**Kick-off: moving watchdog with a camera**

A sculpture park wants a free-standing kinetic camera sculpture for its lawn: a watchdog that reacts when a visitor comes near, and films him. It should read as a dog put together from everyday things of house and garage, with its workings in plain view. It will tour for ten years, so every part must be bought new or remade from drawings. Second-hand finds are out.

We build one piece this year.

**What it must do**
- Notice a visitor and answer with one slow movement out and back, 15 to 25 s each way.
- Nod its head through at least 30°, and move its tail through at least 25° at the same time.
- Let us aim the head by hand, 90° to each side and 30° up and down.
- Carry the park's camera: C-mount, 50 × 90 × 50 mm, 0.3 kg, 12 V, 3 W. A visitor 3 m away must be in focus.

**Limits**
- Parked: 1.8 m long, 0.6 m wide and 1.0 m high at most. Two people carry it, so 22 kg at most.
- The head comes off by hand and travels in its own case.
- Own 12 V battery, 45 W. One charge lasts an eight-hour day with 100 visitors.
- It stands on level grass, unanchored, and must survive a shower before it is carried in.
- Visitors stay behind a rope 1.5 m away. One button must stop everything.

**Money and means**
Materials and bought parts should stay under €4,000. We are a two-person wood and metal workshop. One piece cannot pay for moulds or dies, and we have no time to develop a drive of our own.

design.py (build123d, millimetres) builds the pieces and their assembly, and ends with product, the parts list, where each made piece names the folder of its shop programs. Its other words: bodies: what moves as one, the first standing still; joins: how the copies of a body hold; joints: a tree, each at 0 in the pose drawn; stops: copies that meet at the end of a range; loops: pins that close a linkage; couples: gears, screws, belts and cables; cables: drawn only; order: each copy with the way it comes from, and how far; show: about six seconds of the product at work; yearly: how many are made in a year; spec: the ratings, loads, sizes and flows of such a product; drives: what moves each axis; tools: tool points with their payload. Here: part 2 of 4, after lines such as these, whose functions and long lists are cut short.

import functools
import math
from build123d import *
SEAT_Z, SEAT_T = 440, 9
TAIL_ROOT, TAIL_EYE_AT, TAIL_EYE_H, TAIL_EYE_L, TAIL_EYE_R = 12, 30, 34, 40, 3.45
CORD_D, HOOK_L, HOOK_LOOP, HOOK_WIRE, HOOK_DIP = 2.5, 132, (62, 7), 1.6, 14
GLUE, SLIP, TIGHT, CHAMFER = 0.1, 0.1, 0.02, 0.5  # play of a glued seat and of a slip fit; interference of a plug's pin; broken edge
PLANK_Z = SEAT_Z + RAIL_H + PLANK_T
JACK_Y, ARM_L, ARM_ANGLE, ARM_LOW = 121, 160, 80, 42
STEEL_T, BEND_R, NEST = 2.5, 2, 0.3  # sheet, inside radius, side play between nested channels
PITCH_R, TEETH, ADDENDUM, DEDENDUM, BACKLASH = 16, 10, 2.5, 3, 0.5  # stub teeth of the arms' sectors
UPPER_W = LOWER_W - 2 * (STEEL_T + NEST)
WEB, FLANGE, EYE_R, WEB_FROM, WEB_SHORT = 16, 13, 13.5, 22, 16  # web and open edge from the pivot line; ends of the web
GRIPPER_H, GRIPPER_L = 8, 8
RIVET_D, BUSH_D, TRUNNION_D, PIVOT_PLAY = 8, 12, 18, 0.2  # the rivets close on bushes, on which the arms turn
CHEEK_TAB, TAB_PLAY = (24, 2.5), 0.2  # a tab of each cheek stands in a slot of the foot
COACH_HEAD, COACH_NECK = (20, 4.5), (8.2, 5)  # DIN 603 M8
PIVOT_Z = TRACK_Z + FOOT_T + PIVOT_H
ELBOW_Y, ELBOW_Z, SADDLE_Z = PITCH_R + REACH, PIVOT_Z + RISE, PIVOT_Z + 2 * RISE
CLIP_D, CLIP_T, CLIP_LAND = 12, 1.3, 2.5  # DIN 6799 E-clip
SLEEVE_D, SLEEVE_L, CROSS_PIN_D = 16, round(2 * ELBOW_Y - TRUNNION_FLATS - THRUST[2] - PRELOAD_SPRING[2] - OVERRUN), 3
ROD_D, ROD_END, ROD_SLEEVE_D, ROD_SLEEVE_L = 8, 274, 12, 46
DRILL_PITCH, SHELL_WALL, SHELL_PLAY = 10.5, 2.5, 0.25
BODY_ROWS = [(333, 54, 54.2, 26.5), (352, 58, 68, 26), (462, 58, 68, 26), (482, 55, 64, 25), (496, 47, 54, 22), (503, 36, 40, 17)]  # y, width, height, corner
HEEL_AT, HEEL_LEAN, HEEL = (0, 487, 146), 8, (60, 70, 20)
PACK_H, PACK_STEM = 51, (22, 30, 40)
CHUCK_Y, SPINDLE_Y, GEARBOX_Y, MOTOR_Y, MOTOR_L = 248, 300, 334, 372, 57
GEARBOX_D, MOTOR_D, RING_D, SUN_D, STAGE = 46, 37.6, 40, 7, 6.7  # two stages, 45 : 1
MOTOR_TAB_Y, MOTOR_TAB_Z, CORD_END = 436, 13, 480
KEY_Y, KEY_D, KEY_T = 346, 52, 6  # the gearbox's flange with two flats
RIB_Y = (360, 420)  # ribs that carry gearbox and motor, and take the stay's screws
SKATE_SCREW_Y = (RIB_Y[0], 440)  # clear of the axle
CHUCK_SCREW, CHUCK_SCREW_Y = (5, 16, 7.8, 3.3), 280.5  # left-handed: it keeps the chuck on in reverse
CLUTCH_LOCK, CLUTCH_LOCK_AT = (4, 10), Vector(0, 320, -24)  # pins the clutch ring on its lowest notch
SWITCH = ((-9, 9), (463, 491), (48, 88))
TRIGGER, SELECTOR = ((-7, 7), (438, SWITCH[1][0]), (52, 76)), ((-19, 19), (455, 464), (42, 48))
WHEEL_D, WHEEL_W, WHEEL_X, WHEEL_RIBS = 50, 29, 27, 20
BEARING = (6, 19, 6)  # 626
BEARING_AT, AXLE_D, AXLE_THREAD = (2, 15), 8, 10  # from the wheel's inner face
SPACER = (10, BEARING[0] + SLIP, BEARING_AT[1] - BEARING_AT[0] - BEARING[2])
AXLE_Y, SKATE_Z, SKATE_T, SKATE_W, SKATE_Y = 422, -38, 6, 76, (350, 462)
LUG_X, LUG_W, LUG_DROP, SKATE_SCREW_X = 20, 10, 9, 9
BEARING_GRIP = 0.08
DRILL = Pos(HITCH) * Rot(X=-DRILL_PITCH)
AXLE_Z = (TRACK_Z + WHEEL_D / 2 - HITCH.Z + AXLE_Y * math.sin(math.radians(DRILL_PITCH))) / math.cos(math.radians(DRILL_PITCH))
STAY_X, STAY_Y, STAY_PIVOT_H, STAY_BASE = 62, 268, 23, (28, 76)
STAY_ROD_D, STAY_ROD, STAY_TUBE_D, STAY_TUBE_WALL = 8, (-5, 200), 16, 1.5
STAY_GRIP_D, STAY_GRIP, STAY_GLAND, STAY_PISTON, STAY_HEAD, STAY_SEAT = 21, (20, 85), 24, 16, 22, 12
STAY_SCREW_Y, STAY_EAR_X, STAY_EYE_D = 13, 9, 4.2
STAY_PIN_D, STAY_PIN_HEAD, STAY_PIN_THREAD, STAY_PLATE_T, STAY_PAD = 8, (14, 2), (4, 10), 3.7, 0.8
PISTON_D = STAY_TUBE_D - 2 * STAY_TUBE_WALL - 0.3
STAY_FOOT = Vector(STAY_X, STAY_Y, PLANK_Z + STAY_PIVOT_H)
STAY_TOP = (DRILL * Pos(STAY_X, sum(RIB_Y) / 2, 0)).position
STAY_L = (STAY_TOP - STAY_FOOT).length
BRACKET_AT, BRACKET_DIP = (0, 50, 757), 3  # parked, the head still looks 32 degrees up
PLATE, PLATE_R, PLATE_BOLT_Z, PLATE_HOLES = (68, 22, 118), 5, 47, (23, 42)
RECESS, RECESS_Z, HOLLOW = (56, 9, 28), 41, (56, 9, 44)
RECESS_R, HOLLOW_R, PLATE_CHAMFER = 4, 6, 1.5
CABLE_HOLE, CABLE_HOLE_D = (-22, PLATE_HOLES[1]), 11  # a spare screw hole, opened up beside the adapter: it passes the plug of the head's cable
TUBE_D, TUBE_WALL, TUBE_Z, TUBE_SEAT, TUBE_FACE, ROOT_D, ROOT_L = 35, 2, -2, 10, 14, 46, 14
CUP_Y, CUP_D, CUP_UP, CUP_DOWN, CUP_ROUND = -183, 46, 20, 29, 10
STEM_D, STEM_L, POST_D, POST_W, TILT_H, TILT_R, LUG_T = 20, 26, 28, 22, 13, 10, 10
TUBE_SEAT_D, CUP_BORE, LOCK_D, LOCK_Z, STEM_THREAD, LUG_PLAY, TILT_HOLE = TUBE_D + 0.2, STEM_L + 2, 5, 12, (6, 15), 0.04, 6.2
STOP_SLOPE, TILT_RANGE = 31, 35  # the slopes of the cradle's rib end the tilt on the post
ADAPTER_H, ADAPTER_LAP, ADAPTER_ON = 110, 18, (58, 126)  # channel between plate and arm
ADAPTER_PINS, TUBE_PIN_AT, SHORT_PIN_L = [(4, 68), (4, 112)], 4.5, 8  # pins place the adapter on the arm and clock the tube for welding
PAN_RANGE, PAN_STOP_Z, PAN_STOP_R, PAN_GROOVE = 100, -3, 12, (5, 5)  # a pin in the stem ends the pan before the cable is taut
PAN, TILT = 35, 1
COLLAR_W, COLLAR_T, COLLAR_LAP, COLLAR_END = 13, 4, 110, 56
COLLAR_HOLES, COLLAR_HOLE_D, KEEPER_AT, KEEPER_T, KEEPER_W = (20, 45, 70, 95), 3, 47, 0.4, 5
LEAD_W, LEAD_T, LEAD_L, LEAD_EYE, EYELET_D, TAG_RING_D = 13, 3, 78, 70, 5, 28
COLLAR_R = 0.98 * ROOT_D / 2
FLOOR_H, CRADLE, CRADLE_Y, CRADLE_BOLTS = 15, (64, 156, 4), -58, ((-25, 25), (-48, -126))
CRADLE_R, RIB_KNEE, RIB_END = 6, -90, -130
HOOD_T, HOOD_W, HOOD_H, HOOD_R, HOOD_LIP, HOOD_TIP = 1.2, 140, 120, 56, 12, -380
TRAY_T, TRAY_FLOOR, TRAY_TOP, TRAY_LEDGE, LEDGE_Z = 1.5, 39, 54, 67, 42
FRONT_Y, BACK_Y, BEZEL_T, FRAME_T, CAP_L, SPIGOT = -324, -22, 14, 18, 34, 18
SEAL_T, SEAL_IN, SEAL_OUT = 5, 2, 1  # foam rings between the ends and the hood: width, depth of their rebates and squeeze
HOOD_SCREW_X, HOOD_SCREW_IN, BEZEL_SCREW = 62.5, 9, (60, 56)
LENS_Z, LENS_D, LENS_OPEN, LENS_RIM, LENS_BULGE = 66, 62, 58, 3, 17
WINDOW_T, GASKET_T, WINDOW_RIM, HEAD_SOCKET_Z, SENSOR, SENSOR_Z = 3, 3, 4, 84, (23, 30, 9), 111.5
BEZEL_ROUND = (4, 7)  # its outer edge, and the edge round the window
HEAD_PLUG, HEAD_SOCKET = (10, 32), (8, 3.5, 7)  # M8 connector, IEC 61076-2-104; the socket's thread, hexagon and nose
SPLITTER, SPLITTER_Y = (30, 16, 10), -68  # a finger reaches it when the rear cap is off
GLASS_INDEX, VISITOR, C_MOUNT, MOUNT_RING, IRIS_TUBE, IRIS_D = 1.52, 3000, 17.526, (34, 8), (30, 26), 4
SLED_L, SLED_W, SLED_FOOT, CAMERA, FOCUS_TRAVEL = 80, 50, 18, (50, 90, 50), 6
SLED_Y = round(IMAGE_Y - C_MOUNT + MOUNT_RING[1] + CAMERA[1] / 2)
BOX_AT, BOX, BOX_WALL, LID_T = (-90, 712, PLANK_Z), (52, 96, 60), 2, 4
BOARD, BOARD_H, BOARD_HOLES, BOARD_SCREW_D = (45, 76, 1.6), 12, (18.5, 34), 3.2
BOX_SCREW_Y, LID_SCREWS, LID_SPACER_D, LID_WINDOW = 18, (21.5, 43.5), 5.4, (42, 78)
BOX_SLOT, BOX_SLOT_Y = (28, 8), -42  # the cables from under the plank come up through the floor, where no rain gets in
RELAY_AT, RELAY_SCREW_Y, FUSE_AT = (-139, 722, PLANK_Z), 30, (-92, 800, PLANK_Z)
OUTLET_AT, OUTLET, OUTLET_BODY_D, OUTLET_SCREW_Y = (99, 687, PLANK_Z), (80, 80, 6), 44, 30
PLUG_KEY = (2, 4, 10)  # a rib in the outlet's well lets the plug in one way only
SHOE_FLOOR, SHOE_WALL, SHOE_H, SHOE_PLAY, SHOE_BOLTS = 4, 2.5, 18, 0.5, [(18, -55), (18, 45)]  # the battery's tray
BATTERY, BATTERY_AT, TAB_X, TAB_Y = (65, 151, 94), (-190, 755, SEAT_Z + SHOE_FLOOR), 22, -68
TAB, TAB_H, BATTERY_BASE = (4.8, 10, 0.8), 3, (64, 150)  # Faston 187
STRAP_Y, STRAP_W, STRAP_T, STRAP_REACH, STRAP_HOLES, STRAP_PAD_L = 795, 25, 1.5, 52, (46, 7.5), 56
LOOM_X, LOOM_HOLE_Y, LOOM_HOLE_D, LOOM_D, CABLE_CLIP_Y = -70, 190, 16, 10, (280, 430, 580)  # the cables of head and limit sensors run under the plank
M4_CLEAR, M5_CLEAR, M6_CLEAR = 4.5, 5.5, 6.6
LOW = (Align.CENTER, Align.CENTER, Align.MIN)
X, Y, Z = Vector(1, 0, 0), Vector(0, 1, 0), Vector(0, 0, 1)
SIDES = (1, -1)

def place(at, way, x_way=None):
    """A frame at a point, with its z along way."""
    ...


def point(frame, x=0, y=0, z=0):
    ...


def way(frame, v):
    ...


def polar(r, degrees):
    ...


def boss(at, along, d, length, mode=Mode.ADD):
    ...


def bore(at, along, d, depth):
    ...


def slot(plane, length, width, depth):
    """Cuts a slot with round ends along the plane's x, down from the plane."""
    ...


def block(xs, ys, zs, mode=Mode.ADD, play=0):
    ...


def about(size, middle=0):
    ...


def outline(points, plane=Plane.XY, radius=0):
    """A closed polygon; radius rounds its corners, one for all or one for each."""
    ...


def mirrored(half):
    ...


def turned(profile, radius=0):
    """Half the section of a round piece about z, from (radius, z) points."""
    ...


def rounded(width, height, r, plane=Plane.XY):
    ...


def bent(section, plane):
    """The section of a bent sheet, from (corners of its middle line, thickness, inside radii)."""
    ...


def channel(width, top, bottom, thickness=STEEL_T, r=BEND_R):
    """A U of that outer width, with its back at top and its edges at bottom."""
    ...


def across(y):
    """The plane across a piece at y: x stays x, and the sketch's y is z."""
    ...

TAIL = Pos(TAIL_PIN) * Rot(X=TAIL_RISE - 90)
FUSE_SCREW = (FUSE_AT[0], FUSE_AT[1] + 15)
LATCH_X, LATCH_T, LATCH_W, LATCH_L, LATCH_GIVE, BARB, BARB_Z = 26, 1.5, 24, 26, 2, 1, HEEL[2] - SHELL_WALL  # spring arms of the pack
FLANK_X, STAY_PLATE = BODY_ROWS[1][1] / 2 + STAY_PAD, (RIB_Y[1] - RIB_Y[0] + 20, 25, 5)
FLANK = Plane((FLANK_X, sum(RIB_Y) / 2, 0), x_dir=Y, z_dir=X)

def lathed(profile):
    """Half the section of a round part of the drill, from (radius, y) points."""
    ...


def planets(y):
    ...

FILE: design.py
def make_drill_spindle():
    """With the second stage's carrier and planets; the nose has the chuck's 3/8-24 thread."""
    with BuildPart() as spindle:
        revolve(lathed([(0, SPINDLE_Y - 13), (4.7625, SPINDLE_Y - 13), (4.7625, SPINDLE_Y), (6, SPINDLE_Y), (6, 338), (18, 338), (18, 342), (0, 342)]), Axis.Y)
        planets(342)
        bore(Y * CHUCK_SCREW_Y, Y, CHUCK_SCREW[0], SPINDLE_Y - CHUCK_SCREW_Y)
    return spindle.part


def make_first_carrier():
    with BuildPart() as carrier:
        revolve(lathed([(0, 342.2), (SUN_D / 2, 342.2), (SUN_D / 2, 350.2), (19.9, 350.2), (19.9, 355), (0, 355)]), Axis.Y)
        planets(355)
    return carrier.part


def make_motor_rotor():
    with BuildPart() as rotor:
        shaft = 1.58
        revolve(lathed([(0, 355.2), (SUN_D / 2, 355.2), (SUN_D / 2, 367.8), (shaft, 367.8), (shaft, 380), (13, 380), (13, 411), (5, 413), (5, 424.8), (shaft, 424.8), (shaft, 433), (0, 433)]), Axis.Y)
    return rotor.part


def make_motor_can():
    end, bush = MOTOR_Y + MOTOR_L, 1.61
    with BuildPart() as can:
        revolve(lathed([(bush, 368), (6.5, 368), (6.5, MOTOR_Y), (MOTOR_D / 2, MOTOR_Y), (MOTOR_D / 2, end), (6.5, end), (6.5, end + 3), (bush, end + 3), (bush, 425), (17.6, 425),
                        (17.6, 412), (13.5, 412), (13.5, 379), (17.6, 379), (17.6, 375), (bush, 375)]), Axis.Y)
        for side in SIDES:
            block(about(4), (end, MOTOR_TAB_Y), about(0.6, side * MOTOR_TAB_Z))
    return can.part


def make_spindle_bearing():
    with BuildPart() as bearing:
        revolve(lathed([(6.02, 306), (14, 306), (14, 314), (6.02, 314)]), Axis.Y)
    return bearing.part


def make_clutch_ring():
    with BuildPart() as ring:
        revolve(lathed([(17, 303), (23.5, 303), (25.5, 307), (27, 332.5), (17, 332.5)]), Axis.Y)
        for k in range(16):
            x, z = polar(27.4, 22.5 * k)
            bore((x, 311, z), Y, 4, 18)
        bore(Y * CLUTCH_LOCK_AT.Y, -Z, CLUTCH_LOCK[0], KEY_D)
    return ring.part


def make_chuck():
    with BuildPart() as chuck:
        revolve(lathed([(9, CHUCK_Y), (14, CHUCK_Y), (20, 262), (21.5, 284), (21, 284), (21, 286), (23, 286), (23, SPINDLE_Y), (4.7625, SPINDLE_Y), (4.7625, 285), (0, 285), (0, 276), (9, 276)]), Axis.Y)
        for k in range(18):
            x, z = polar(22, 20 * k)
            bore((x, 262, z), Y, 3.2, 20)
        with Locations(place(Y * CHUCK_Y, -Y)):
            CounterBoreHole(M5_CLEAR / 2, 5, CHUCK_SCREW_Y - CHUCK_Y)
    return chuck.part


def make_chuck_jaws():
    with BuildPart() as jaws:
        grip = ROD_D / 2 - 0.02
        revolve(lathed([(grip, CHUCK_Y - 10), (5.5, CHUCK_Y - 10), (9, CHUCK_Y - 2), (9, 276), (grip, 276)]), Axis.Y)
        for k in range(3):
            with Locations(Rot(Y=120 * k)):
                block(about(2.5), (CHUCK_Y - 10, ROD_END), (0, 10), Mode.SUBTRACT)
    return jaws.part


def make_trigger_switch():
    with BuildPart() as switch:
        block(*TRIGGER)
        fillet(switch.edges().group_by(Axis.Y)[0], 4)
        block(*SWITCH)
        block(*SELECTOR)
    return switch.part


def make_drill_pack():
    """Only its case: the cells and their contacts are taken out."""
    with BuildPart() as pack:
        loft([rounded(HEEL[0], HEEL[1], 11, Plane.XY.offset(HEEL[2] + 0.3)), rounded(HEEL[0] - 4, HEEL[1] - 4, 11, Plane.XY.offset(HEEL[2] + PACK_H))])
        fillet(pack.edges().group_by(Axis.Z)[-1], 7)
        for side in SIDES:
            root, inner = HEEL[2] + LATCH_L, LATCH_X - LATCH_T
            block((side * (inner - LATCH_GIVE), side * HEEL[0]), about(LATCH_W + 1), (HEEL[2], root), Mode.SUBTRACT)
            arm = [(inner, root), (inner, BARB_Z - 4), (LATCH_X - 0.5, BARB_Z - 4), (LATCH_X + BARB, BARB_Z), (LATCH_X, BARB_Z), (LATCH_X, root)]
            extrude(outline([(side * x, z) for x, z in arm], Plane.XZ), amount=LATCH_W / 2, both=True)
            extrude(rounded(LATCH_W - 1, 18, 2, Plane((side * LATCH_X, 0, HEEL[2] + 11), x_dir=Y, z_dir=X * side)), amount=5.5)
        block(about(PACK_STEM[0]), about(PACK_STEM[1]), (HEEL[2] - PACK_STEM[2], HEEL[2] + 1))
    return pack.part


# Skate

def make_skate():
    under = SKATE_Z - SKATE_T
    with BuildPart() as skate:
        for y in SKATE_SCREW_Y:
            block(about(46), about(10, y), (SKATE_Z, -20))
        extrude(rounded(*BODY_ROWS[1][1:], across(SKATE_Y[0])), amount=SKATE_Y[1] - SKATE_Y[0], dir=Y, mode=Mode.SUBTRACT)
        extrude(rounded(SKATE_W, SKATE_Y[1] - SKATE_Y[0], 18, Plane((0, sum(SKATE_Y) / 2, under))), amount=SKATE_T)
        for side in SIDES:
            extrude(outline([(SKATE_Y[0] + 20, under), (SKATE_Y[1] - 20, under), (SKATE_Y[1] - 24, under - 9), (SKATE_Y[0] + 34, under - 7)], Plane.YZ.offset(side * (SKATE_W / 2 - 1.5))), amount=1.5, both=True)
            lug = [(AXLE_Y - 34, under), (AXLE_Y + 22, under), (AXLE_Y + 9, AXLE_Z + 10), (AXLE_Y + 9, AXLE_Z - LUG_DROP), (AXLE_Y - 9, AXLE_Z - LUG_DROP), (AXLE_Y - 9, AXLE_Z + 10)]
            extrude(outline(lug, Plane.YZ.offset(side * LUG_X), [0, 0, 20, 4, 4, 20]), amount=LUG_W / 2, both=True)
            for y in SKATE_SCREW_Y:
                bore((side * SKATE_SCREW_X, y, under), Z, 3.2, 20)
        block(about(2 * LUG_X), about(4, AXLE_Y - 9), (AXLE_Z + 12, under))
        bore((-SKATE_W, AXLE_Y, AXLE_Z), X, AXLE_D + GLUE, 2 * SKATE_W)
    return skate.part


SHOULDER_X, NUT_X = WHEEL_X + BEARING_AT[0], WHEEL_X + BEARING_AT[1] + BEARING[2]
AXLE_HALF = [(AXLE_D / 2, SHOULDER_X), (BEARING[0] / 2, SHOULDER_X), (BEARING[0] / 2, NUT_X - 1), (2.5, NUT_X - 1), (2.5, NUT_X + AXLE_THREAD - 1.6), (1.9, NUT_X + AXLE_THREAD - 1), (0, NUT_X + AXLE_THREAD - 1)]


def make_axle():
    with BuildPart() as axle:
        revolve(turned([*((r, -z) for r, z in reversed(AXLE_HALF)), *AXLE_HALF]), Axis.Z)
    return axle.part


WHEEL_SEATS = [(Z * 0, Z, BEARING[1] - BEARING_GRIP, BEARING_AT[0] + BEARING[2]), (Z * WHEEL_W, -Z, BEARING[1] - BEARING_GRIP, WHEEL_W - BEARING_AT[1])]


def make_wheel():
    with BuildPart() as wheel:
        Cylinder(WHEEL_D / 2, WHEEL_W, align=LOW)
        fillet(wheel.edges().filter_by(GeomType.CIRCLE), 7)
        with PolarLocations(WHEEL_D / 2 + 0.5, WHEEL_RIBS, start_angle=180 / WHEEL_RIBS):
            Cylinder(1.4, WHEEL_W, align=LOW, mode=Mode.SUBTRACT)
        revolve(turned([(12.5, WHEEL_W - 4), (16.5, WHEEL_W - 4), (17, WHEEL_W), (12, WHEEL_W)]), Axis.Z, mode=Mode.SUBTRACT)
        Hole(7)
        for seat in WHEEL_SEATS:
            bore(*seat)
    return wheel.part


def make_tube(outside, inside, length):
    with BuildPart() as tube:
        Cylinder(outside / 2, length, align=LOW)
        Hole(inside / 2)
    return tube.part


def make_wheel_spacer():
    return make_tube(*SPACER)


# Stay

def make_stay_foot():
    with BuildPart() as foot:
        extrude(rounded(*STAY_BASE, 3), amount=3)
        loft([rounded(STAY_BASE[0] - 2, STAY_BASE[1] - 2, 3, Plane.XY.offset(3)), rounded(2 * STAY_EAR_X + 2, 40, 3, Plane.XY.offset(15))])
        extrude(outline(mirrored([(10, 15), (6, STAY_PIVOT_H + 7)]), Plane.YZ, [0, 5.5, 5.5, 0]), amount=STAY_EAR_X, both=True)
        block(about(STAY_ROD_D + 0.4), about(30), (15, 40), Mode.SUBTRACT)
        bore((-STAY_EAR_X, 0, STAY_PIVOT_H), X, STAY_EYE_D, 2 * STAY_EAR_X)
        for side in SIDES:
            bore((0, side * STAY_SCREW_Y, 0), Z, 2.8, 10)
    return foot.part


def make_stay_rod():
    with BuildPart() as rod:
        boss(Z * STAY_ROD[0], Z, STAY_ROD_D, STAY_ROD[1] - STAY_ROD[0])
        chamfer(rod.edges().filter_by(GeomType.CIRCLE), CHAMFER)
        bore(-X * STAY_ROD_D, X, STAY_EYE_D, 2 * STAY_ROD_D)
    return rod.part


def make_stay_piston():
    with BuildPart() as piston:
        Cylinder(PISTON_D / 2, STAY_PISTON, align=LOW)
        chamfer(piston.edges().filter_by(GeomType.CIRCLE), CHAMFER)
        Hole((STAY_ROD_D + GLUE) / 2)
    return piston.part


STAY_TUBE = (STAY_GRIP[0] + STAY_GLAND, round(STAY_L) - STAY_SEAT)


def make_stay_tube():
    return make_tube(STAY_TUBE_D, STAY_TUBE_D - 2 * STAY_TUBE_WALL, STAY_TUBE[1] - STAY_TUBE[0])


def make_stay_grip():
    length = STAY_GRIP[1] - STAY_GRIP[0]
    with BuildPart() as grip:
        revolve(turned([(0, 0), (STAY_GRIP_D / 2 - 1.5, 0), (STAY_GRIP_D / 2, 1.5), (STAY_GRIP_D / 2, length - 8), (STAY_GRIP_D / 2 - 1, length), (0, length)]), Axis.Z)
        Hole(STAY_ROD_D / 2 + 0.15)
        bore(Z * STAY_GLAND, Z, STAY_TUBE_D + 2 * GLUE, length)
    return grip.part


def make_stay_head():
    with BuildPart() as head:
        boss(-X * STAY_HEAD / 2, X, STAY_GRIP_D + 1, STAY_HEAD)
        fillet(head.edges().filter_by(GeomType.CIRCLE), 2)
        boss((0, 0, 0), -Z, STAY_GRIP_D - 0.5, 32)
        bore(-X * STAY_HEAD, X, STAY_PIN_D + 0.4, 2 * STAY_HEAD)
        bore(Z * (STAY_TUBE[1] - STAY_L), -Z, STAY_TUBE_D + 2 * GLUE, 30)
    return head.part


STAY_PIN_L = STAY_X + STAY_HEAD / 2 + 0.5 - FLANK_X


def make_stay_bracket():
    middle, collar = sum(RIB_Y) / 2, STAY_X - STAY_HEAD / 2 - 0.5
    with BuildPart() as bracket:
        extrude(rounded(*STAY_PLATE, FLANK), amount=STAY_PLATE_T)
        fillet(bracket.edges().group_by(Axis.X)[-1], 1.5)
        loft([rounded(44, 20, 9, FLANK.offset(STAY_PLATE_T)), rounded(17, 16, 7.5, FLANK.offset(collar - FLANK_X))])
        bore((FLANK_X, middle, 0), X, STAY_PIN_D + GLUE, STAY_PIN_L)
        bore((FLANK_X, middle, 0), X, STAY_PIN_HEAD[0] + 0.5, STAY_PIN_HEAD[1])
        for y in RIB_Y:
            bore((FLANK_X, y, 0), X, 3.2, STAY_PLATE_T)
    return bracket.part


STAY_PIN_PROFILE = [(0, 0), (STAY_PIN_HEAD[0] / 2, 0), (STAY_PIN_HEAD[0] / 2, STAY_PIN_HEAD[1]), (STAY_PIN_D / 2, STAY_PIN_HEAD[1]),
                    (STAY_PIN_D / 2, STAY_PIN_L - CHAMFER), (STAY_PIN_D / 2 - CHAMFER, STAY_PIN_L), (0, STAY_PIN_L)]


def make_stay_pin():
    with BuildPart() as pin:
        revolve(turned(STAY_PIN_PROFILE), Axis.Z)
        bore(Z * STAY_PIN_L, -Z, *STAY_PIN_THREAD)
    return pin.part


# Bracket and swivel

def arm_frame(rear, upper):
    return Pos(0, JACK_Y + (PITCH_R if rear else -PITCH_R), SADDLE_Z if upper else PIVOT_Z) * Rot(Z=0 if rear else 180) * Rot(Y=180 * upper) * Rot(X=ARM_ANGLE - 90)


BRACKET = Pos(BRACKET_AT) * Rot(X=BRACKET_DIP)
CUP = BRACKET * Pos(0, CUP_Y, TUBE_Z)
POST = CUP * Pos(0, 0, CUP_UP) * Rot(Z=PAN)
HOUSING = POST * Pos(0, 0, TILT_H) * Rot(X=TILT) * Pos(0, 0, FLOOR_H)
ADAPTER_SECTION = channel(UPPER_W + 2 * STEEL_T + 0.2, 0, 70)


def make_adapter():
    """Welded astride the front upper arm; its face carries the wall plate."""
    on_arm = [point(BRACKET.inverse() * arm_frame(False, True), 0, WEB - ADAPTER_LAP, z) for z in ADAPTER_ON]
    side = [(-1, ADAPTER_H / 2), (10, ADAPTER_H / 2), *((p.Y, p.Z) for p in on_arm), (10, -ADAPTER_H / 2), (-1, -ADAPTER_H / 2)]
    with BuildPart() as adapter:
        extrude(bent(ADAPTER_SECTION, Plane.XY), amount=ADAPTER_H / 2, both=True)
        extrude(outline(side, Plane.YZ, [0, 0, 3, 3, 0, 0]), amount=UPPER_W, both=True, mode=Mode.INTERSECT)
        for k in SIDES:
            bore((0, 0, k * PLATE_BOLT_Z), Y, 8.7, STEEL_T)
        for y, z in ADAPTER_PINS:
            bore(point(BRACKET.inverse() * arm_frame(False, True), 0, y, z), X, CROSS_PIN_D + TAB_PLAY, UPPER_W)
    return adapter.part


PLATE_SCREWS = [*((0, k * PLATE_BOLT_Z) for k in SIDES), *((i * PLATE_HOLES[0], k * PLATE_HOLES[1]) for i, k in ((1, 1), (1, -1), (-1, -1)))]
PLATE_PIN = Vector(0, TUBE_SEAT - PLATE[1] - ROOT_L - TUBE_PIN_AT, TUBE_Z + ROOT_D / 2)
CUP_PIN = Vector(0, TUBE_FACE + TUBE_PIN_AT, CUP_UP)


def make_wall_plate():
    with BuildPart() as plate:
        extrude(rounded(PLATE[0], PLATE[2], PLATE_R, Plane.XZ), amount=PLATE[1])
        chamfer(plate.edges().group_by(Axis.Y)[0], PLATE_CHAMFER)
        for k in SIDES:
            extrude(rounded(RECESS[0], RECESS[2], RECESS_R, Plane((0, -PLATE[1], k * RECESS_Z), x_dir=X, z_dir=Y)), amount=RECESS[1], mode=Mode.SUBTRACT)
        for x, z in PLATE_SCREWS:
            bore((x, 0, z), -Y, M6_CLEAR, PLATE[1])
        extrude(rounded(HOLLOW[0], HOLLOW[2], HOLLOW_R, Plane.XZ), amount=HOLLOW[1], mode=Mode.SUBTRACT)
        boss((0, -PLATE[1], TUBE_Z), -Y, ROOT_D, ROOT_L)
        bore((0, -PLATE[1] - ROOT_L, TUBE_Z), Y, TUBE_SEAT_D, TUBE_SEAT)
        bore(PLATE_PIN, -Z, CROSS_PIN_D, SHORT_PIN_L)
        bore((CABLE_HOLE[0], 0, CABLE_HOLE[1]), -Y, CABLE_HOLE_D, PLATE[1])
    return plate.part


TUBE_L = -CUP_Y - TUBE_FACE - PLATE[1] - ROOT_L + TUBE_SEAT
TUBE_HOLES = [((TUBE_D / 2, 0, z), -X, CROSS_PIN_D, 2 * TUBE_WALL) for z in (TUBE_PIN_AT, TUBE_L - TUBE_PIN_AT)]


def make_bracket_tube():
    with BuildPart() as tube:
        add(make_tube(TUBE_D, TUBE_D - 2 * TUBE_WALL, TUBE_L))
        for hole in TUBE_HOLES:
            bore(*hole)
    return tube.part


CUP_PROFILE = [(0, -CUP_DOWN), (CUP_D / 2, -CUP_DOWN), (CUP_D / 2, CUP_UP), (0, CUP_UP)]
CUP_RADII = [0, CUP_ROUND, 1.5, 0]
PAN_ARC = PAN_RANGE - 1.5  # to the middle of the groove's round end


def make_swivel_cup():
    with BuildPart() as cup:
        revolve(turned(CUP_PROFILE, CUP_RADII), Axis.Z)
        bore(Z * CUP_UP, -Z, STEM_D, CUP_BORE)
        with Locations(Z * (CUP_UP - CUP_BORE)):
            CounterSinkHole(M6_CLEAR / 2, STEM_D / 2, counter_sink_angle=118)
        bore(Y * TUBE_FACE, Y, TUBE_SEAT_D, CUP_D)
        bore(Z * LOCK_Z, -Y, LOCK_D, CUP_D)
        bore(CUP_PIN, -Z, CROSS_PIN_D, SHORT_PIN_L)
        with BuildSketch(Plane.XY.offset(CUP_UP)):
            with BuildLine(mode=Mode.PRIVATE):
                arc = CenterArc((0, 0), STEM_D / 2, 90 - PAN_ARC, 2 * PAN_ARC)
            SlotArc(arc, PAN_GROOVE[0])
        extrude(amount=-PAN_GROOVE[1], mode=Mode.SUBTRACT)
    return cup.part


POST_PROFILE = [(0, -STEM_L), (STEM_D / 2 - 0.55, -STEM_L), (STEM_D / 2 - 0.05, 0.5 - STEM_L), (STEM_D / 2 - 0.05, 0), (POST_D / 2, 0), (POST_D / 2, TILT_H + TILT_R), (0, TILT_H + TILT_R)]
POST_BASE, PAN_STOP = 2, Vector(0, PAN_STOP_R, PAN_STOP_Z)


def make_swivel_post():
    with BuildPart() as post:
        revolve(turned(POST_PROFILE), Axis.Z)
        with BuildSketch(Plane.YZ):
            with Locations((0, POST_BASE)):
                Rectangle(2 * POST_D, 2 * POST_D, align=(Align.CENTER, Align.MIN))
            with Locations((0, TILT_H)):
                Circle(TILT_R, mode=Mode.SUBTRACT)
                Rectangle(2 * TILT_R, TILT_H, align=(Align.CENTER, Align.MAX), mode=Mode.SUBTRACT)
        extrude(amount=POST_D, both=True, mode=Mode.SUBTRACT)
        for xs in (about(LUG_T + LUG_PLAY), (POST_W / 2, POST_D), (-POST_D, -POST_W / 2)):
            block(xs, about(POST_D), (POST_BASE, POST_D), Mode.SUBTRACT)
        bore((-POST_D, 0, TILT_H), X, TILT_HOLE, 2 * POST_D)
        bore(-Z * STEM_L, Z, *STEM_THREAD)
        bore(PAN_STOP, -Y, CROSS_PIN_D, SHORT_PIN_L)
    return post.part


CRADLE_HOLES = [(x, y) for x in CRADLE_BOLTS[0] for y in CRADLE_BOLTS[1]]
RIB_APEX = Vector(0, -FLOOR_H - TILT_R / math.cos(math.radians(STOP_SLOPE)))
RIB_SLOPES = [tuple(RIB_APEX + Vector(polar(r, a)))[:2] for r, a in ((23, STOP_SLOPE), (0, 0), (32, 180 - STOP_SLOPE))]
RIB = [(RIB_SLOPES[0][0], -CRADLE[2]), *RIB_SLOPES, (RIB_KNEE, RIB_SLOPES[-1][1]), (RIB_END, -CRADLE[2])]
RIB_RADII = [0, 0, TILT_R, 6, 0, 0]


def make_cradle():
    with BuildPart() as cradle:
        extrude(rounded(CRADLE[0], CRADLE[1], CRADLE_R, Plane((0, CRADLE_Y, 0))), amount=-CRADLE[2])
        extrude(outline(RIB, Plane.YZ, RIB_RADII), amount=LUG_T / 2, both=True)
        bore((-LUG_T, 0, -FLOOR_H), X, TILT_HOLE, 2 * LUG_T)
        with Locations(*CRADLE_HOLES):
            Hole(M4_CLEAR / 2)
    return cradle.part


# Housing

HOOD_X, HOOD_TOP, LIP_Z = (HOOD_W - HOOD_T) / 2, HOOD_H - HOOD_T / 2, LEDGE_Z - HOOD_T / 2
HOOD_SECTION = (mirrored([(HOOD_W / 2 - HOOD_LIP, LIP_Z), (HOOD_X, LIP_Z), (HOOD_X, HOOD_TOP)]), HOOD_T, [HOOD_T, HOOD_R, HOOD_R, HOOD_T])
TRAY_SECTION = (mirrored([(TRAY_LEDGE, LEDGE_Z + TRAY_T / 2), (TRAY_TOP, LEDGE_Z + TRAY_T / 2), (TRAY_FLOOR, TRAY_T / 2)]), TRAY_T, [TRAY_T] * 4)
HOOD_SCREWS = [(side * HOOD_SCREW_X, y) for y in (FRONT_Y + HOOD_SCREW_IN, BACK_Y - HOOD_SCREW_IN) for side in SIDES]
SLED_HOLES = [(0, SLED_Y + side * (SLED_L + SLED_FOOT + 2) / 2) for side in SIDES]
SLED_TOP = LENS_Z - CAMERA[2] / 2
SLED_SECTION = (mirrored([(SLED_L / 2 + SLED_FOOT, 1.5 * TRAY_T), (SLED_L / 2, 1.5 * TRAY_T), (SLED_L / 2, SLED_TOP - TRAY_T / 2)]), TRAY_T, [TRAY_T] * 4)


def make_tray():
    with BuildPart() as tray:
        extrude(bent(TRAY_SECTION, across(FRONT_Y)), amount=BACK_Y - FRONT_Y, dir=Y)
        with Locations(*HOOD_SCREWS):
            Hole(1.7)
        with Locations(*CRADLE_HOLES):
            Hole(2.7)
        for x, y in SLED_HOLES:  # the sled slides in these slots to focus the camera
            slot(Plane((x, y, TRAY_T), x_dir=Y), FOCUS_TRAVEL + M4_CLEAR, M4_CLEAR, TRAY_T)
    return tray.part


def make_hood():
    with BuildPart() as hood:
        extrude(bent(HOOD_SECTION, across(HOOD_TIP)), amount=BACK_Y - HOOD_TIP, dir=Y)
        side = [(BACK_Y, 0), (BACK_Y, HOOD_H + 5), (HOOD_TIP, HOOD_H + 5), (HOOD_TIP, HOOD_H - 14), (FRONT_Y - 12, LEDGE_Z + 6), (FRONT_Y, LEDGE_Z + 3), (FRONT_Y, 0)]
        extrude(outline(side, Plane.YZ, [0, 0, 0, 36, 8, 0, 0]), amount=HOOD_W, both=True, mode=Mode.INTERSECT)
        for x, y in HOOD_SCREWS:
            bore((x, y, LEDGE_Z), -Z, 3.4, HOOD_T)
    return hood.part


def inside_outline(y, wall=0):
    """What fits into tray and hood, and stands on the tray's ledges."""
    play, ledge = 0.25 + wall, LEDGE_Z + TRAY_T + wall
    half = [(TRAY_FLOOR - 1 - wall, TRAY_T + play), (TRAY_TOP - 1.2 - wall, ledge), (HOOD_W / 2 - HOOD_T - play, ledge), (HOOD_W / 2 - HOOD_T - play, HOOD_H - HOOD_T - play)]
    radii = [3, 0, 0, HOOD_R - play]
    return outline(mirrored(half), across(y), radii + radii[::-1])


def end_outline(y, grow=0):
    """The faceted outline of bezel and rear cap."""
    half = [(TRAY_FLOOR + 3 + grow, -grow), (52 + grow, 25), (HOOD_W / 2 + grow, LEDGE_Z + 2), (HOOD_W / 2 + grow, HOOD_H + grow)]
    radii = [10 + grow / 2, 20, 10 + grow / 2, HOOD_R + HOOD_T + grow]
    return outline(mirrored(half), across(y), radii + radii[::-1])


def window_outline(y, grow=0):
    half = [(28 + 0.6 * grow, 24 - grow), (46 + grow, 51 - 0.2 * grow), (42 + 0.9 * grow, 85 + 0.4 * grow), (20 + 0.3 * grow, 101 + grow)]
    radii = [6 + grow, 8 + grow, 24 + grow, 24 + grow]
    return outline(mirrored(half), across(y), radii + radii[::-1])


WINDOW_Y = FRONT_Y - WINDOW_T
GASKET_GAP = 2 / 3 * GASKET_T


def make_bezel():
    face = FRONT_Y - BEZEL_T
    with BuildPart() as bezel:
        extrude(end_outline(FRONT_Y, -1.6), amount=BEZEL_T, dir=-Y)
        extrude(window_outline(FRONT_Y), amount=BEZEL_T, dir=-Y, mode=Mode.SUBTRACT)
        fillet(bezel.faces().sort_by(Axis.Y)[0].outer_wire().edges(), BEZEL_ROUND[0])
        fillet(bezel.faces().sort_by(Axis.Y)[0].inner_wires()[0].edges(), BEZEL_ROUND[1])
        extrude(window_outline(FRONT_Y, WINDOW_RIM + 0.3), amount=WINDOW_T + GASKET_GAP, dir=-Y, mode=Mode.SUBTRACT)
        for side in SIDES:
            bore((side * BEZEL_SCREW[0], face, BEZEL_SCREW[1]), Y, 4.5, BEZEL_T)
            bore((side * BEZEL_SCREW[0], face, BEZEL_SCREW[1]), Y, 8, 4)
        bore((0, face, SENSOR_Z), Y, 4, BEZEL_T)
    return bezel.part


def make_window():
    with BuildPart() as window:
        extrude(window_outline(FRONT_Y, WINDOW_RIM), amount=WINDOW_T, dir=-Y)
        bore((0, FRONT_Y, LENS_Z), -Y, LENS_OPEN, WINDOW_T)
    return window.part


def make_gasket():
    with BuildPart() as gasket:
        extrude(window_outline(WINDOW_Y, WINDOW_RIM), amount=GASKET_T, dir=-Y)
        extrude(window_outline(WINDOW_Y, 0.5), amount=GASKET_T, dir=-Y, mode=Mode.SUBTRACT)
    return gasket.part


LENS_SEAT = LENS_RIM + GASKET_GAP


def make_lens_gasket():
    return make_tube(LENS_D, LENS_OPEN - 2, GASKET_T)


def seal_ring(y, out):
    with BuildSketch() as sketch:
        add(inside_outline(0, -out).rotate(Axis.X, -90))
        add(inside_outline(0, SEAL_IN).rotate(Axis.X, -90), mode=Mode.SUBTRACT)
    return across(y) * sketch.face()


def make_housing_seal():
    """Keeps the rain out of the hood's ends; the seams along its lips face down, and let the housing breathe."""
    with BuildPart() as seal:
        extrude(seal_ring(0, SEAL_OUT + 0.25), amount=SEAL_T, dir=Y)
    return seal.part


SEAL_Y = (FRONT_Y + FRAME_T - SEAL_T, BACK_Y - SPIGOT)


def make_front_frame():
    with BuildPart() as frame:
        extrude(inside_outline(FRONT_Y), amount=FRAME_T, dir=Y)
        extrude(seal_ring(SEAL_Y[0], SEAL_OUT), amount=SEAL_T, dir=Y, mode=Mode.SUBTRACT)
        extrude(window_outline(FRONT_Y + LENS_SEAT + 3, 3), amount=FRAME_T, dir=Y, mode=Mode.SUBTRACT)
        bore((0, FRONT_Y, LENS_Z), Y, LENS_D + 0.5, LENS_SEAT)
        bore((0, FRONT_Y, LENS_Z), Y, LENS_OPEN - 2, FRAME_T)
        bore((0, FRONT_Y, SENSOR_Z), Y, 4, FRAME_T)
        for side in SIDES:
            bore((side * BEZEL_SCREW[0], FRONT_Y, BEZEL_SCREW[1]), Y, 5, 9)
        for x, y in HOOD_SCREWS[:2]:
            bore((x, y, LEDGE_Z), Z, 2.3, 10)
    return frame.part


CAP_WALL = 3


def make_rear_cap():
    end = BACK_Y + CAP_L
    with BuildPart() as cap:
        loft([end_outline(BACK_Y), end_outline(BACK_Y + 14, -1), end_outline(end - 7, -4.5), end_outline(end, -10)])
        extrude(inside_outline(BACK_Y), amount=SPIGOT, dir=-Y)
        extrude(seal_ring(SEAL_Y[1], SEAL_OUT), amount=SEAL_T, dir=Y, mode=Mode.SUBTRACT)
        loft([window_outline(BACK_Y - SPIGOT, 3), window_outline(BACK_Y, 9), window_outline(BACK_Y + 18, 9), window_outline(end - CAP_WALL, 4)], ruled=True, mode=Mode.SUBTRACT)
        bore((0, end, HEAD_SOCKET_Z), -Y, 12.3, CAP_WALL)
        for x, y in HOOD_SCREWS[2:]:
            bore((x, y, LEDGE_Z), Z, 2.3, 10)
    return cap.part


def make_sled():
    with BuildPart() as sled:
        extrude(bent(SLED_SECTION, Plane((0, SLED_Y, 0), x_dir=Y, z_dir=X)), amount=SLED_W / 2, both=True)
        with Locations(*SLED_HOLES):
            Hole(2.7)
        bore((0, SLED_Y, SLED_TOP), -Z, 6.8, TRAY_T)  # for the camera's 1/4-20 UNC screw
    return sled.part


def make_lens():
    with BuildPart() as lens:
        with BuildSketch(Plane.XZ):
            with BuildLine():
                clear = LENS_OPEN / 2 - 1
                TangentArc((0, LENS_BULGE), (clear, 0), tangent=(1, 0))
                Polyline((clear, 0), (LENS_D / 2, 0), (LENS_D / 2, -LENS_RIM), (0, -LENS_RIM), (0, LENS_BULGE))
            make_face()
        revolve(axis=Axis.Z)
    return lens.part


def make_camera():
    """A box camera with a 1/4-20 UNC tripod socket in its floor; in its mount a tube with a small stop, which also keeps the sun out."""
    with BuildPart() as camera:
        Box(*CAMERA, align=LOW)
        fillet(camera.edges().filter_by(Axis.Y), 4)
        mount = Vector(0, -CAMERA[1] / 2 - MOUNT_RING[1], CAMERA[2] / 2)
        boss(mount, Y, *MOUNT_RING)
        boss(mount, -Y, *IRIS_TUBE)
        bore(mount, -Y, IRIS_D, IRIS_TUBE[1])
        boss((0, CAMERA[1] / 2, CAMERA[2] / 2), Y, 10, 8)
        bore((0, 0, 0), Z, 6.35, 9)
    return camera.part

def make_splitter():
    """Three keyed sockets in parallel: one on top for the supply, two toward the camera."""
    with BuildPart() as splitter:
        Box(*SPLITTER, align=LOW)
        for x, y, z in ((0, 2, SPLITTER[2]), *((side * 8, -SPLITTER[1] / 2, SPLITTER[2] / 2) for side in SIDES)):
            block(about(10, x), about(6, y), about(6, z), Mode.SUBTRACT)
    return splitter.part


def make_presence_sensor():
    with BuildPart() as sensor:
        Box(*SENSOR, align=(Align.CENTER, Align.MAX, Align.MIN))
        fillet(sensor.edges().filter_by(Axis.Z).group_by(Axis.Y)[0], 5)
    return sensor.part


# Collar and lead

COLLAR = BRACKET * Pos(0, -PLATE[1] - ROOT_L / 2, TUBE_Z)
LEAD = COLLAR * Pos(COLLAR_R + 2 * COLLAR_T, 0, -2)
TAG_RING = LEAD * Pos(LEAD_T / 2, 0, -LEAD_EYE - TAG_RING_D / 2 - 1)


def make_collar():
    """A dog's collar, drawn tight and sewn shut round the root of the bracket."""
    with BuildPart() as collar:
        with BuildSketch(Plane.XZ):
            Circle(COLLAR_R + COLLAR_T)
            Circle(COLLAR_R, mode=Mode.SUBTRACT)
        extrude(amount=COLLAR_W / 2, both=True)
    return collar.part


def make_collar_end():
    r = COLLAR_R + 1.5 * COLLAR_T
    with BuildPart() as end:
        with BuildSketch(Plane.XZ):
            with BuildLine():
                Line((r, -COLLAR_END), (r, 0))
                CenterArc((0, 0), r, 0, COLLAR_LAP)
            trace(line_width=COLLAR_T)
        extrude(amount=COLLAR_W / 2, both=True)
        for angle in COLLAR_HOLES:
            bore((0, 0, 0), way(Rot(Y=-angle), X), COLLAR_HOLE_D, 2 * r)
    return end.part


def make_collar_keeper():
    """A metal loop round the collar's end and the lead, glued to the collar's end."""
    inside = (COLLAR_T + LEAD_T, COLLAR_W)
    with BuildPart() as keeper:
        extrude(rounded(*(size + 2 * KEEPER_T for size in inside), KEEPER_T), amount=KEEPER_W / 2, both=True)
        Box(*inside, KEEPER_W, mode=Mode.SUBTRACT)
    return keeper.part


def make_lead():
    with BuildPart() as lead:
        extrude(rounded(LEAD_W, LEAD_L, 5, Plane((0, 0, -LEAD_L / 2), x_dir=Y, z_dir=X)), amount=LEAD_T)
        bore((0, 0, -LEAD_EYE), X, EYELET_D, LEAD_T)
    return lead.part


def make_eyelet():
    r, rim = EYELET_D / 2, 0.4
    with BuildPart() as eyelet:
        revolve(turned([(r - rim, -rim), (r + 2, -rim), (r + 2, 0), (r, 0), (r, LEAD_T), (r + 2, LEAD_T), (r + 2, LEAD_T + rim), (r - rim, LEAD_T + rim)]), Axis.Z)
    return eyelet.part


def make_ring(d, wire):
    with BuildPart() as ring:
        Torus(d / 2, wire / 2)
    return ring.part


def make_snap_hook():
    """Its origin is the middle of its eye."""
    with BuildPart() as hook:
        extrude(outline(mirrored([(5, 5), (5, -5), (2.5, -10), (8, -27), (3, -35)]), Plane.YZ, [4, 2, 0, 6, 3, 3, 6, 0, 2, 4]), amount=2, both=True)
        extrude(outline(mirrored([(0.8, -13), (4.5, -26), (2, -31)]), Plane.YZ, [0, 3, 2, 2, 3, 0]), amount=2, both=True, mode=Mode.SUBTRACT)
        bore(-X * 2, X, 4, 4)
    return hook.part


# Controls

LID_HOLES = [(i * LID_SCREWS[0], k * LID_SCREWS[1]) for i in SIDES for k in SIDES]
BOARD_POSTS = [(i * BOARD_HOLES[0], k * BOARD_HOLES[1]) for i in SIDES for k in SIDES]
WIRE_D, COIL_WIRE_D, PORT_D = 2.8, 1.6, 8  # 1.5 and 0.5 mm2
BOX_PORTS = [(-12, -1), (2, -1), (-10, 1)]  # x and end of the grommets for plus, minus and the relay's coil
LID_Z = BOX[2] + GASKET_GAP
PORT_Z, BUTTON_Y, BUTTON_Z = 36, -22, LID_Z + LID_T - 20
TERMINAL_Y, TERMINAL_PITCH = -29, 5.08
TERMINALS = {"J1.1": (-11.5, TERMINAL_Y), "J1.2": (TERMINAL_PITCH - 11.5, TERMINAL_Y), "J2.1": (2, TERMINAL_Y), "J2.2": (TERMINAL_PITCH + 2, TERMINAL_Y),
             "J3.1": (13.5, 18.5), "J4.1": (4, 33.5), "J5.1": (13.5, 26)}


def make_control_box():
    with BuildPart() as box:
        extrude(rounded(BOX[0], BOX[1], 4), amount=BOX[2])
        extrude(rounded(BOX[0] - 2 * BOX_WALL, BOX[1] - 2 * BOX_WALL, 3, Plane.XY.offset(BOX_WALL + 1)), amount=BOX[2], mode=Mode.SUBTRACT)
        for x, y in LID_HOLES:
            boss((x, y, 0), Z, 7.5, BOX[2])
            bore((x, y, BOX[2]), -Z, 2.3, 12)
        for x, y in BOARD_POSTS:
            boss((x, y, 0), Z, 7, BOARD_H)
            bore((x, y, BOARD_H), -Z, 2.3, 10)
        with Locations(Plane.XY.offset(BOX_WALL + 1)), GridLocations(0, 2 * BOX_SCREW_Y, 1, 2):
            CounterSinkHole(1.6, 3.1, BOX_WALL + 1, 90)
        slot(Plane((0, BOX_SLOT_Y, BOX_WALL + 1)), *BOX_SLOT, BOX_WALL + 1)
        for x, end in BOX_PORTS:
            bore((x, end * BOX[1] / 2, PORT_Z), -Y * end, PORT_D, BOX_WALL)
    return box.part


def make_box_lid():
    with BuildPart() as lid:
        extrude(rounded(BOX[0], BOX[1], 4), amount=LID_T)
        fillet(lid.edges().group_by(Axis.Z)[-1], 1)
        for at in LID_HOLES:
            boss(at, -Z, LID_SPACER_D, GASKET_GAP)
        with Locations(*LID_HOLES):
            Hole(1.6)
        with Locations((0, BUTTON_Y)):
            Hole(6.1)
    return lid.part


def make_lid_gasket():
    with BuildPart() as gasket:
        with BuildSketch():
            RectangleRounded(BOX[0], BOX[1], 4)
            RectangleRounded(*LID_WINDOW, 4, mode=Mode.SUBTRACT)
            with Locations(*LID_HOLES):
                Circle(LID_SPACER_D / 2, mode=Mode.SUBTRACT)
        extrude(amount=GASKET_T)
    return gasket.part


def make_control_board():
    with BuildPart() as board:
        Box(*BOARD, align=LOW)
        with Locations(*BOARD_POSTS):
            Hole(BOARD_SCREW_D / 2)
    return board.part


def make_stop_button():
    """For a 12 mm panel hole."""
    with BuildPart() as button:
        revolve(turned([(0, 9), (8, 9), (8, 4), (4, 4), (4, 1.5), (7.5, 1.5), (7.5, 0), (6, 0), (6, -20), (0, -20)], [0, 3, 0, 0, 0, 0, 0, 0, 0, 0]), Axis.Z)
    return button.part


RELAY_PINS, RELAY_PIN_D, RELAY_PIN_L = [(6 * i, 9 * k, 16) for i in SIDES for k in SIDES], 2.4, 10


def make_relay_socket():
    with BuildPart() as socket:
        Box(26, 2 * RELAY_SCREW_Y + 10, 4, align=LOW)
        Box(26, 2 * RELAY_SCREW_Y - 10, 16, align=LOW)
        with Locations(Plane.XY.offset(4)), GridLocations(0, 2 * RELAY_SCREW_Y, 1, 2):
            CounterSinkHole(1.6, 3.1, 4, 90)
        for at in RELAY_PINS:
            bore(at, -Z, RELAY_PIN_D, RELAY_PIN_L + 1)
    return socket.part


def make_main_relay():
    with BuildPart() as relay:
        block(about(22), about(30), (16, 52))
        fillet(relay.edges().filter_by(Axis.Z), 1.5)
        for at in RELAY_PINS:
            boss(at, -Z, RELAY_PIN_D + TIGHT, RELAY_PIN_L)
    return relay.part


def make_fuse_holder():
    with BuildPart() as holder:
        block(about(34), (-8, 21), (0, 4))
        block(about(34), about(16), (0, 18))
        block(about(19), about(5), (18, 26))
        with Locations((0, FUSE_SCREW[1] - FUSE_AT[1], 4)):
            CounterSinkHole(1.6, 3.1, 4, 90)
    return holder.part


PLUG_RIB = (about(2 * PLUG_KEY[0], 18.5), about(PLUG_KEY[1]), (OUTLET[2] - 17, OUTLET[2] - 17 + PLUG_KEY[2]))


def make_outlet():
    with BuildPart() as outlet:
        extrude(rounded(OUTLET[0], OUTLET[1], 3), amount=OUTLET[2])
        chamfer(outlet.edges().group_by(Axis.Z)[-1], 2)
        boss((0, 0, 0), -Z, OUTLET_BODY_D, 28)
        bore(Z * OUTLET[2], -Z, 37.4, 17)
        block(*PLUG_RIB)
        with Locations(Plane.XY.offset(OUTLET[2])), GridLocations(0, 2 * OUTLET_SCREW_Y, 1, 2):
            CounterSinkHole(1.6, 3.1, OUTLET[2], 90)
    return outlet.part


def make_plug():
    with BuildPart() as plug:
        revolve(turned([(0, OUTLET[2] - 17), (18.5, OUTLET[2] - 17), (18.5, 25), (19.5, 26), (19.5, 29), (0, 29)], [0, 0, 0, 0, 1.5, 0]), Axis.Z)
        boss((0, 0, 19), Y, 10, 26)
        block(*PLUG_RIB, Mode.SUBTRACT, SHELL_PLAY)
    return plug.part


def make_battery():
    """12 V 7 Ah, with two 4.8 mm tabs."""
    with BuildPart() as battery:
        extrude(rounded(*BATTERY_BASE, 3), amount=BATTERY[2] - 14)
        extrude(rounded(BATTERY[0], BATTERY[1], 3, Plane.XY.offset(BATTERY[2] - 14)), amount=14)
        fillet(battery.edges().group_by(Axis.Z)[-1], 1.5)
        for side in SIDES:
            with Locations((side * TAB_X, TAB_Y, BATTERY[2])):
                block(about(TAB[0]), (0, TAB[1]), (TAB_H, TAB_H + TAB[2]))
                block(about(6), (TAB[1] - 1, TAB[1] + 4), (0, TAB_H + TAB[2]))
    return battery.part


def make_terminal_boot():
    """A receptacle whose hood covers the whole tab; its origin lies on the battery's lid, under the tab's tip."""
    with BuildPart() as boot:
        block(about(9), (-4, 16), (0, 7))
        fillet(boot.edges().group_by(Axis.Z)[-1], 1.5)
        block(about(TAB[0]), (-1, TAB[1]), (TAB_H, TAB_H + TAB[2]), Mode.SUBTRACT, -TIGHT)
        block(about(6.4), (TAB[1] - 1, 16), (0, 4.2), Mode.SUBTRACT)
        bore((0, 0, TAB_H + TAB[2] / 2), -Y, WIRE_D, 4)
    return boot.part


def make_battery_tray():
    """Its origin is the middle of the battery's bottom; the ear takes the strap's outer foot."""
    room = [size + 2 * SHOE_PLAY for size in BATTERY_BASE]
    ear_y, top = STRAP_Y - BATTERY_AT[1], SHOE_H - SHOE_FLOOR
    with BuildPart() as tray:
        extrude(rounded(*(size + 2 * SHOE_WALL for size in room), 3 + SHOE_WALL, Plane.XY.offset(-SHOE_FLOOR)), amount=SHOE_H)
        extrude(rounded(STRAP_REACH, STRAP_W, 3, Plane((-STRAP_REACH / 2, ear_y, -SHOE_FLOOR))), amount=SHOE_H)
        extrude(rounded(*room, 3), amount=top, mode=Mode.SUBTRACT)
        with Locations(*SHOE_BOLTS):
            CounterSinkHole(M4_CLEAR / 2, 1.12 * 4 + SHOE_PLAY, SHOE_FLOOR, 90)
        for side in SIDES:
            bore((-STRAP_HOLES[0], ear_y + side * STRAP_HOLES[1], top), -Z, 2.3, top)
    return tray.part


def make_battery_pad():
    """Squeezed by a third between strap and battery."""
    with BuildPart() as pad:
        extrude(rounded(STRAP_PAD_L, STRAP_W, 2), amount=GASKET_T)
    return pad.part


STRAP_HALF, STRAP_TOP = (BATTERY[0] + STRAP_T) / 2 + SHOE_PLAY, BATTERY[2] + GASKET_GAP + STRAP_T / 2
STRAP_SEATS = {1: PLANK_Z, -1: SEAT_Z + SHOE_H}  # on the plank, and on the tray's ear
STRAP_LEGS = [[(side * x, z - BATTERY_AT[2] + STRAP_T / 2) for x in (STRAP_REACH, STRAP_HALF)] + [(side * STRAP_HALF, STRAP_TOP)] for side, z in STRAP_SEATS.items()]
STRAP_SECTION = (STRAP_LEGS[0] + STRAP_LEGS[1][::-1], STRAP_T, [STRAP_T] * 4)


def make_battery_strap():
    with BuildPart() as strap:
        extrude(bent(STRAP_SECTION, Plane.XZ), amount=STRAP_W / 2, both=True)
        with GridLocations(2 * STRAP_HOLES[0], 2 * STRAP_HOLES[1], 2, 2):
            Hole(1.7)
    return strap.part


# Standard parts

def shank(d, length, taper=0):
    return [(d / 2, 0), (d / 2, (taper or 0.1 * d) - length), (0.1 * d if taper else 0.4 * d, -length), (0, -length)]


@functools.cache
def make_socket_screw(d, length):
    """ISO 4762."""
    head, key = {4: (7, 3), 6: (10, 5)}[d]
    with BuildPart() as screw:
        revolve(turned([(0, d), (0.45 * head, d), (head / 2, 0.9 * d), (head / 2, 0), *shank(d, length)]), Axis.Z)
        with BuildSketch(Plane.XY.offset(d)):
            RegularPolygon(key / 2, 6, major_radius=False)
        extrude(amount=-0.55 * d, mode=Mode.SUBTRACT)
    return screw.part


@functools.cache
def make_button_screw(d, length):
    """ISO 7380."""
    head, key = {4: (7.6, 2.5), 6: (10.5, 4)}[d]
    with BuildPart() as screw:
        revolve(turned([(0, 0.55 * d), (0.25 * head, 0.55 * d), (head / 2, 0.2 * d), (head / 2, 0), *shank(d, length)], [0, 0.4 * d, 0.15 * d, 0, 0, 0, 0, 0]), Axis.Z)
        with BuildSketch(Plane.XY.offset(0.55 * d)):
            RegularPolygon(key / 2, 6, major_radius=False)
        extrude(amount=-0.35 * d, mode=Mode.SUBTRACT)
    return screw.part


@functools.cache
def make_countersunk_screw(d, length):
    """ISO 10642, M4."""
    with BuildPart() as screw:
        revolve(turned([(0, 0), (1.12 * d, 0), (d / 2, -0.62 * d), *shank(d, length)[1:]]), Axis.Z)
        with BuildSketch():
            RegularPolygon(2.5 / 2, 6, major_radius=False)
        extrude(amount=-0.45 * d, mode=Mode.SUBTRACT)
    return screw.part


def make_set_screw(d, length):
    """ISO 4026."""
    with BuildPart() as screw:
        revolve(turned([(0, 0), *shank(d, length)]), Axis.Z)
        with BuildSketch():
            RegularPolygon(d / 4, 6, major_radius=False)
        extrude(amount=-0.6 * d, mode=Mode.SUBTRACT)
    return screw.part


@functools.cache
def make_coach_bolt(d, length):
    """DIN 603: its square neck keeps it from turning, so that the nut alone is driven."""
    with BuildPart() as bolt:
        with BuildSketch(Plane.XZ):
            with BuildLine():
                dome = TangentArc((0, COACH_HEAD[1]), (COACH_HEAD[0] / 2, CHAMFER), tangent=(1, 0))
                Polyline(dome @ 1, (COACH_HEAD[0] / 2, 0), *shank(d, length), dome @ 0)
            make_face()
        revolve(axis=Axis.Z)
        block(about(COACH_NECK[0]), about(COACH_NECK[0]), (-COACH_NECK[1], 0))
    return bolt.part


@functools.cache
def make_pan_screw(d, length, head, height, pointed=True):
    """A pan head with a cross recess: tapping screws, round-head wood screws and ISO 7045."""
    with BuildPart() as screw:
        revolve(turned([(0, height), (0.32 * head, height), (head / 2, 0.55 * height), (head / 2, 0), *shank(d, length, 0.8 * d * pointed)]), Axis.Z)
        for sizes in ((0.5 * head, 0.12 * head), (0.12 * head, 0.5 * head)):
            block(about(sizes[0]), about(sizes[1]), (0.45 * height, height), Mode.SUBTRACT)
    return screw.part


def make_tapping_screw(d, length):
    return make_pan_screw(d, length, 1.9 * d, 0.83 * d)


@functools.cache
def make_wood_screw(d, length):
    with BuildPart() as screw:
        revolve(turned([(0, 0), (d, 0), (d / 2, -d / 2), *shank(d, length, 1.2 * d)[1:]]), Axis.Z)
        for sizes in ((d, 0.22 * d), (0.22 * d, d)):
            block(about(sizes[0]), about(sizes[1]), (-0.35 * d, 0), Mode.SUBTRACT)
    return screw.part


@functools.cache
def make_hex(flats, height):
    """A hexagon with its corners chamfered, as on nuts and bolt heads."""
    with BuildPart() as body:
        with BuildSketch():
            RegularPolygon(flats / 2, 6, major_radius=False)
        extrude(amount=height)
        edge, r = 0.06 * flats, 0.58 * flats
        revolve(turned([(0, 0), (0.49 * flats, 0), (r, edge), (r, height - edge), (0.49 * flats, height), (0, height)]), Axis.Z, mode=Mode.INTERSECT)
    return body.part


@functools.cache
def make_hex_bolt(d, length):
    """ISO 4017, M8."""
    with BuildPart() as bolt:
        add(make_hex(13, 5.3))
        revolve(turned([(0, 0), *shank(d, length)]), Axis.Z)
    return bolt.part


@functools.cache
def make_lock_nut(d):
    """ISO 7040."""
    flats, height, top = {4: (7, 3.2, 5), 5: (8, 4.7, 6.2), 6: (10, 5.2, 7), 8: (13, 6.8, 9.2)}[d]
    with BuildPart() as nut:
        add(make_hex(flats, height))
        revolve(turned([(0, height), (0.47 * flats, height), (0.4 * flats, top), (0, top)]), Axis.Z)
        Hole(d / 2)
    return nut.part


def make_thin_nut(d, flats, height):
    with BuildPart() as nut:
        add(make_hex(flats, height))
        Hole(d / 2)
    return nut.part


@functools.cache
def make_washer(d):
    """ISO 7089."""
    return make_tube(*{4: (9, 4.3, 0.8), 5: (10, 5.3, 1), 8: (16, 8.4, 1.6)}[d])


@functools.cache
def make_clinch_nut(d):
    body, height, neck = {4: (7.9, 2, 5.4), 6: (11, 4, 8.7)}[d]
    with BuildPart() as nut:
        revolve(turned([(d / 2, -0.9), (neck / 2, -0.9), (neck / 2, 0), (body / 2, 0), (body / 2, height), (d / 2, height)]), Axis.Z)
    return nut.part


def make_insert():
    with BuildPart() as insert:
        Cylinder(2.5, 6, align=(Align.CENTER, Align.CENTER, Align.MAX))
        Hole(2)
    return insert.part


def make_rivet(grip):
    with BuildPart() as rivet:
        with BuildSketch(Plane.XZ):
            with BuildLine():
                head, high = 0.875 * RIVET_D, 0.6 * RIVET_D
                TangentArc((0, high), (head, 0), tangent=(1, 0))
                Polyline((head, 0), (RIVET_D / 2, 0), (RIVET_D / 2, -grip), (head, -grip))
                TangentArc((0, -grip - high), (head, -grip), tangent=(1, 0))
                Line((0, high), (0, -grip - high))
            make_face()
        revolve(axis=Axis.Z)
    return rivet.part


def make_e_clip():
    with BuildPart() as clip:
        Cylinder(11.5, CLIP_T, align=LOW)
        Hole(CLIP_D / 2)
        extrude(outline([(0, -5.2), (4, -5.2), (12, -6.5), (12, 6.5), (4, 5.2), (0, 5.2)]), amount=CLIP_T, mode=Mode.SUBTRACT)
    return clip.part


@functools.cache
def make_pin(d, length):
    with BuildPart() as pin:
        Cylinder(d / 2, length, align=LOW)
        chamfer(pin.edges().filter_by(GeomType.CIRCLE), min(0.1 * d, 0.3))
    return pin.part


def make_screw_eye(length):
    """Its origin is the middle of the eye, which lies across x."""
    with BuildPart() as eye:
        Torus(TAIL_EYE_R, 1.35, rotation=(0, 90, 0))
        revolve(turned([(0, 3), (1.2, 3), (1.2, 5), (1.5, 6), (1.5, length - 3), (0.2, length), (0, length)]), Axis.Z)
    return eye.part


def make_cord_hook():
    """A wire link along -y: its origin is the middle of its ring, and the cord is tied in its long loop."""
    with BuildPart() as hook:
        with BuildSketch(Plane.YZ, mode=Mode.PRIVATE) as loop:
            with Locations((HOOK_LOOP[0] / 2 - HOOK_L, 0)):
                SlotOverall(*HOOK_LOOP)
        path = loop.sketch.wire()
        with BuildSketch(Plane(path @ 0, z_dir=path % 0)):
            Circle(HOOK_WIRE / 2)
        sweep(path=path)
        Torus(TAIL_EYE_R, HOOK_WIRE / 2, rotation=(0, 90, 0))
        boss(-Y * TAIL_EYE_R, -Y, HOOK_WIRE - 2 * SLIP, HOOK_L - HOOK_LOOP[0] - TAIL_EYE_R)
    return hook.part


def make_cord_gripper():
    """A hollow M6 bolt whose cap closes a collet on the cord."""
    with BuildPart() as gripper:
        add(make_hex(13, 5))
        revolve(turned([(0, GRIPPER_H), (3, GRIPPER_H), (4.5, 5), (4.5, 1), (8, 1), (8, 0), *shank(6, GRIPPER_L)]), Axis.Z)
        Hole(CORD_D / 2)
    return gripper.part


def make_knob_screw():
    with BuildPart() as screw:
        revolve(turned([(0, 18), (8, 18), (8, 0), *shank(6, 20)], [0, 4, 0, 0, 0, 0, 0]), Axis.Z)
    return screw.part


def make_head_socket():
    """For a 12 mm panel hole."""
    d, flange, nose = HEAD_SOCKET
    with BuildPart() as socket:
        add(make_hex(15, flange))
        boss((0, 0, 0), -Z, 12, 10)
        boss(Z * flange, Z, d, nose)
    return socket.part


def make_head_plug():
    d, length = HEAD_PLUG
    with BuildPart() as plug:
        revolve(turned([(0, 0), (d / 2, 0), (d / 2, length - 10), (3.5, length), (0, length)]), Axis.Z)
        bore((0, 0, 0), Z, HEAD_SOCKET[0], HEAD_SOCKET[2])
    return plug.part


def make_cable_clip():
    """Self-adhesive, for a bundle along y."""
    with BuildPart() as clip:
        Box(20, 20, 1, align=LOW)
        boss((0, -4, LOOM_D / 2 + 1.5), Y, LOOM_D + 2, 8)
        bore((0, -4, LOOM_D / 2 + 1.5), Y, LOOM_D, 8)
    return clip.part


def make_grommet(wall, cable_d):
    """For an 8 mm hole; it grips its cable."""
    with BuildPart() as grommet:
        revolve(turned([(0, 3), (5, 3), (6.5, 0), (4, 0), (4, -wall), (4.8, -wall), (3.8, -wall - 2), (0, -wall - 2)]), Axis.Z)
        Hole(cable_d / 2)
    return grommet.part


# Where things stand

CORD_EYE = TAIL * Pos(0, -TAIL_EYE_H, TAIL_EYE_AT) * Rot(X=-90) * Rot(Z=90)
CORD_HOOK = Pos(point(CORD_EYE, z=-TAIL_EYE_R)) * Rot(X=HOOK_DIP)
STAY = place(STAY_FOOT, STAY_TOP - STAY_FOOT, X)
STAY_PIN = DRILL * place((FLANK_X, sum(RIB_Y) / 2, 0), X)
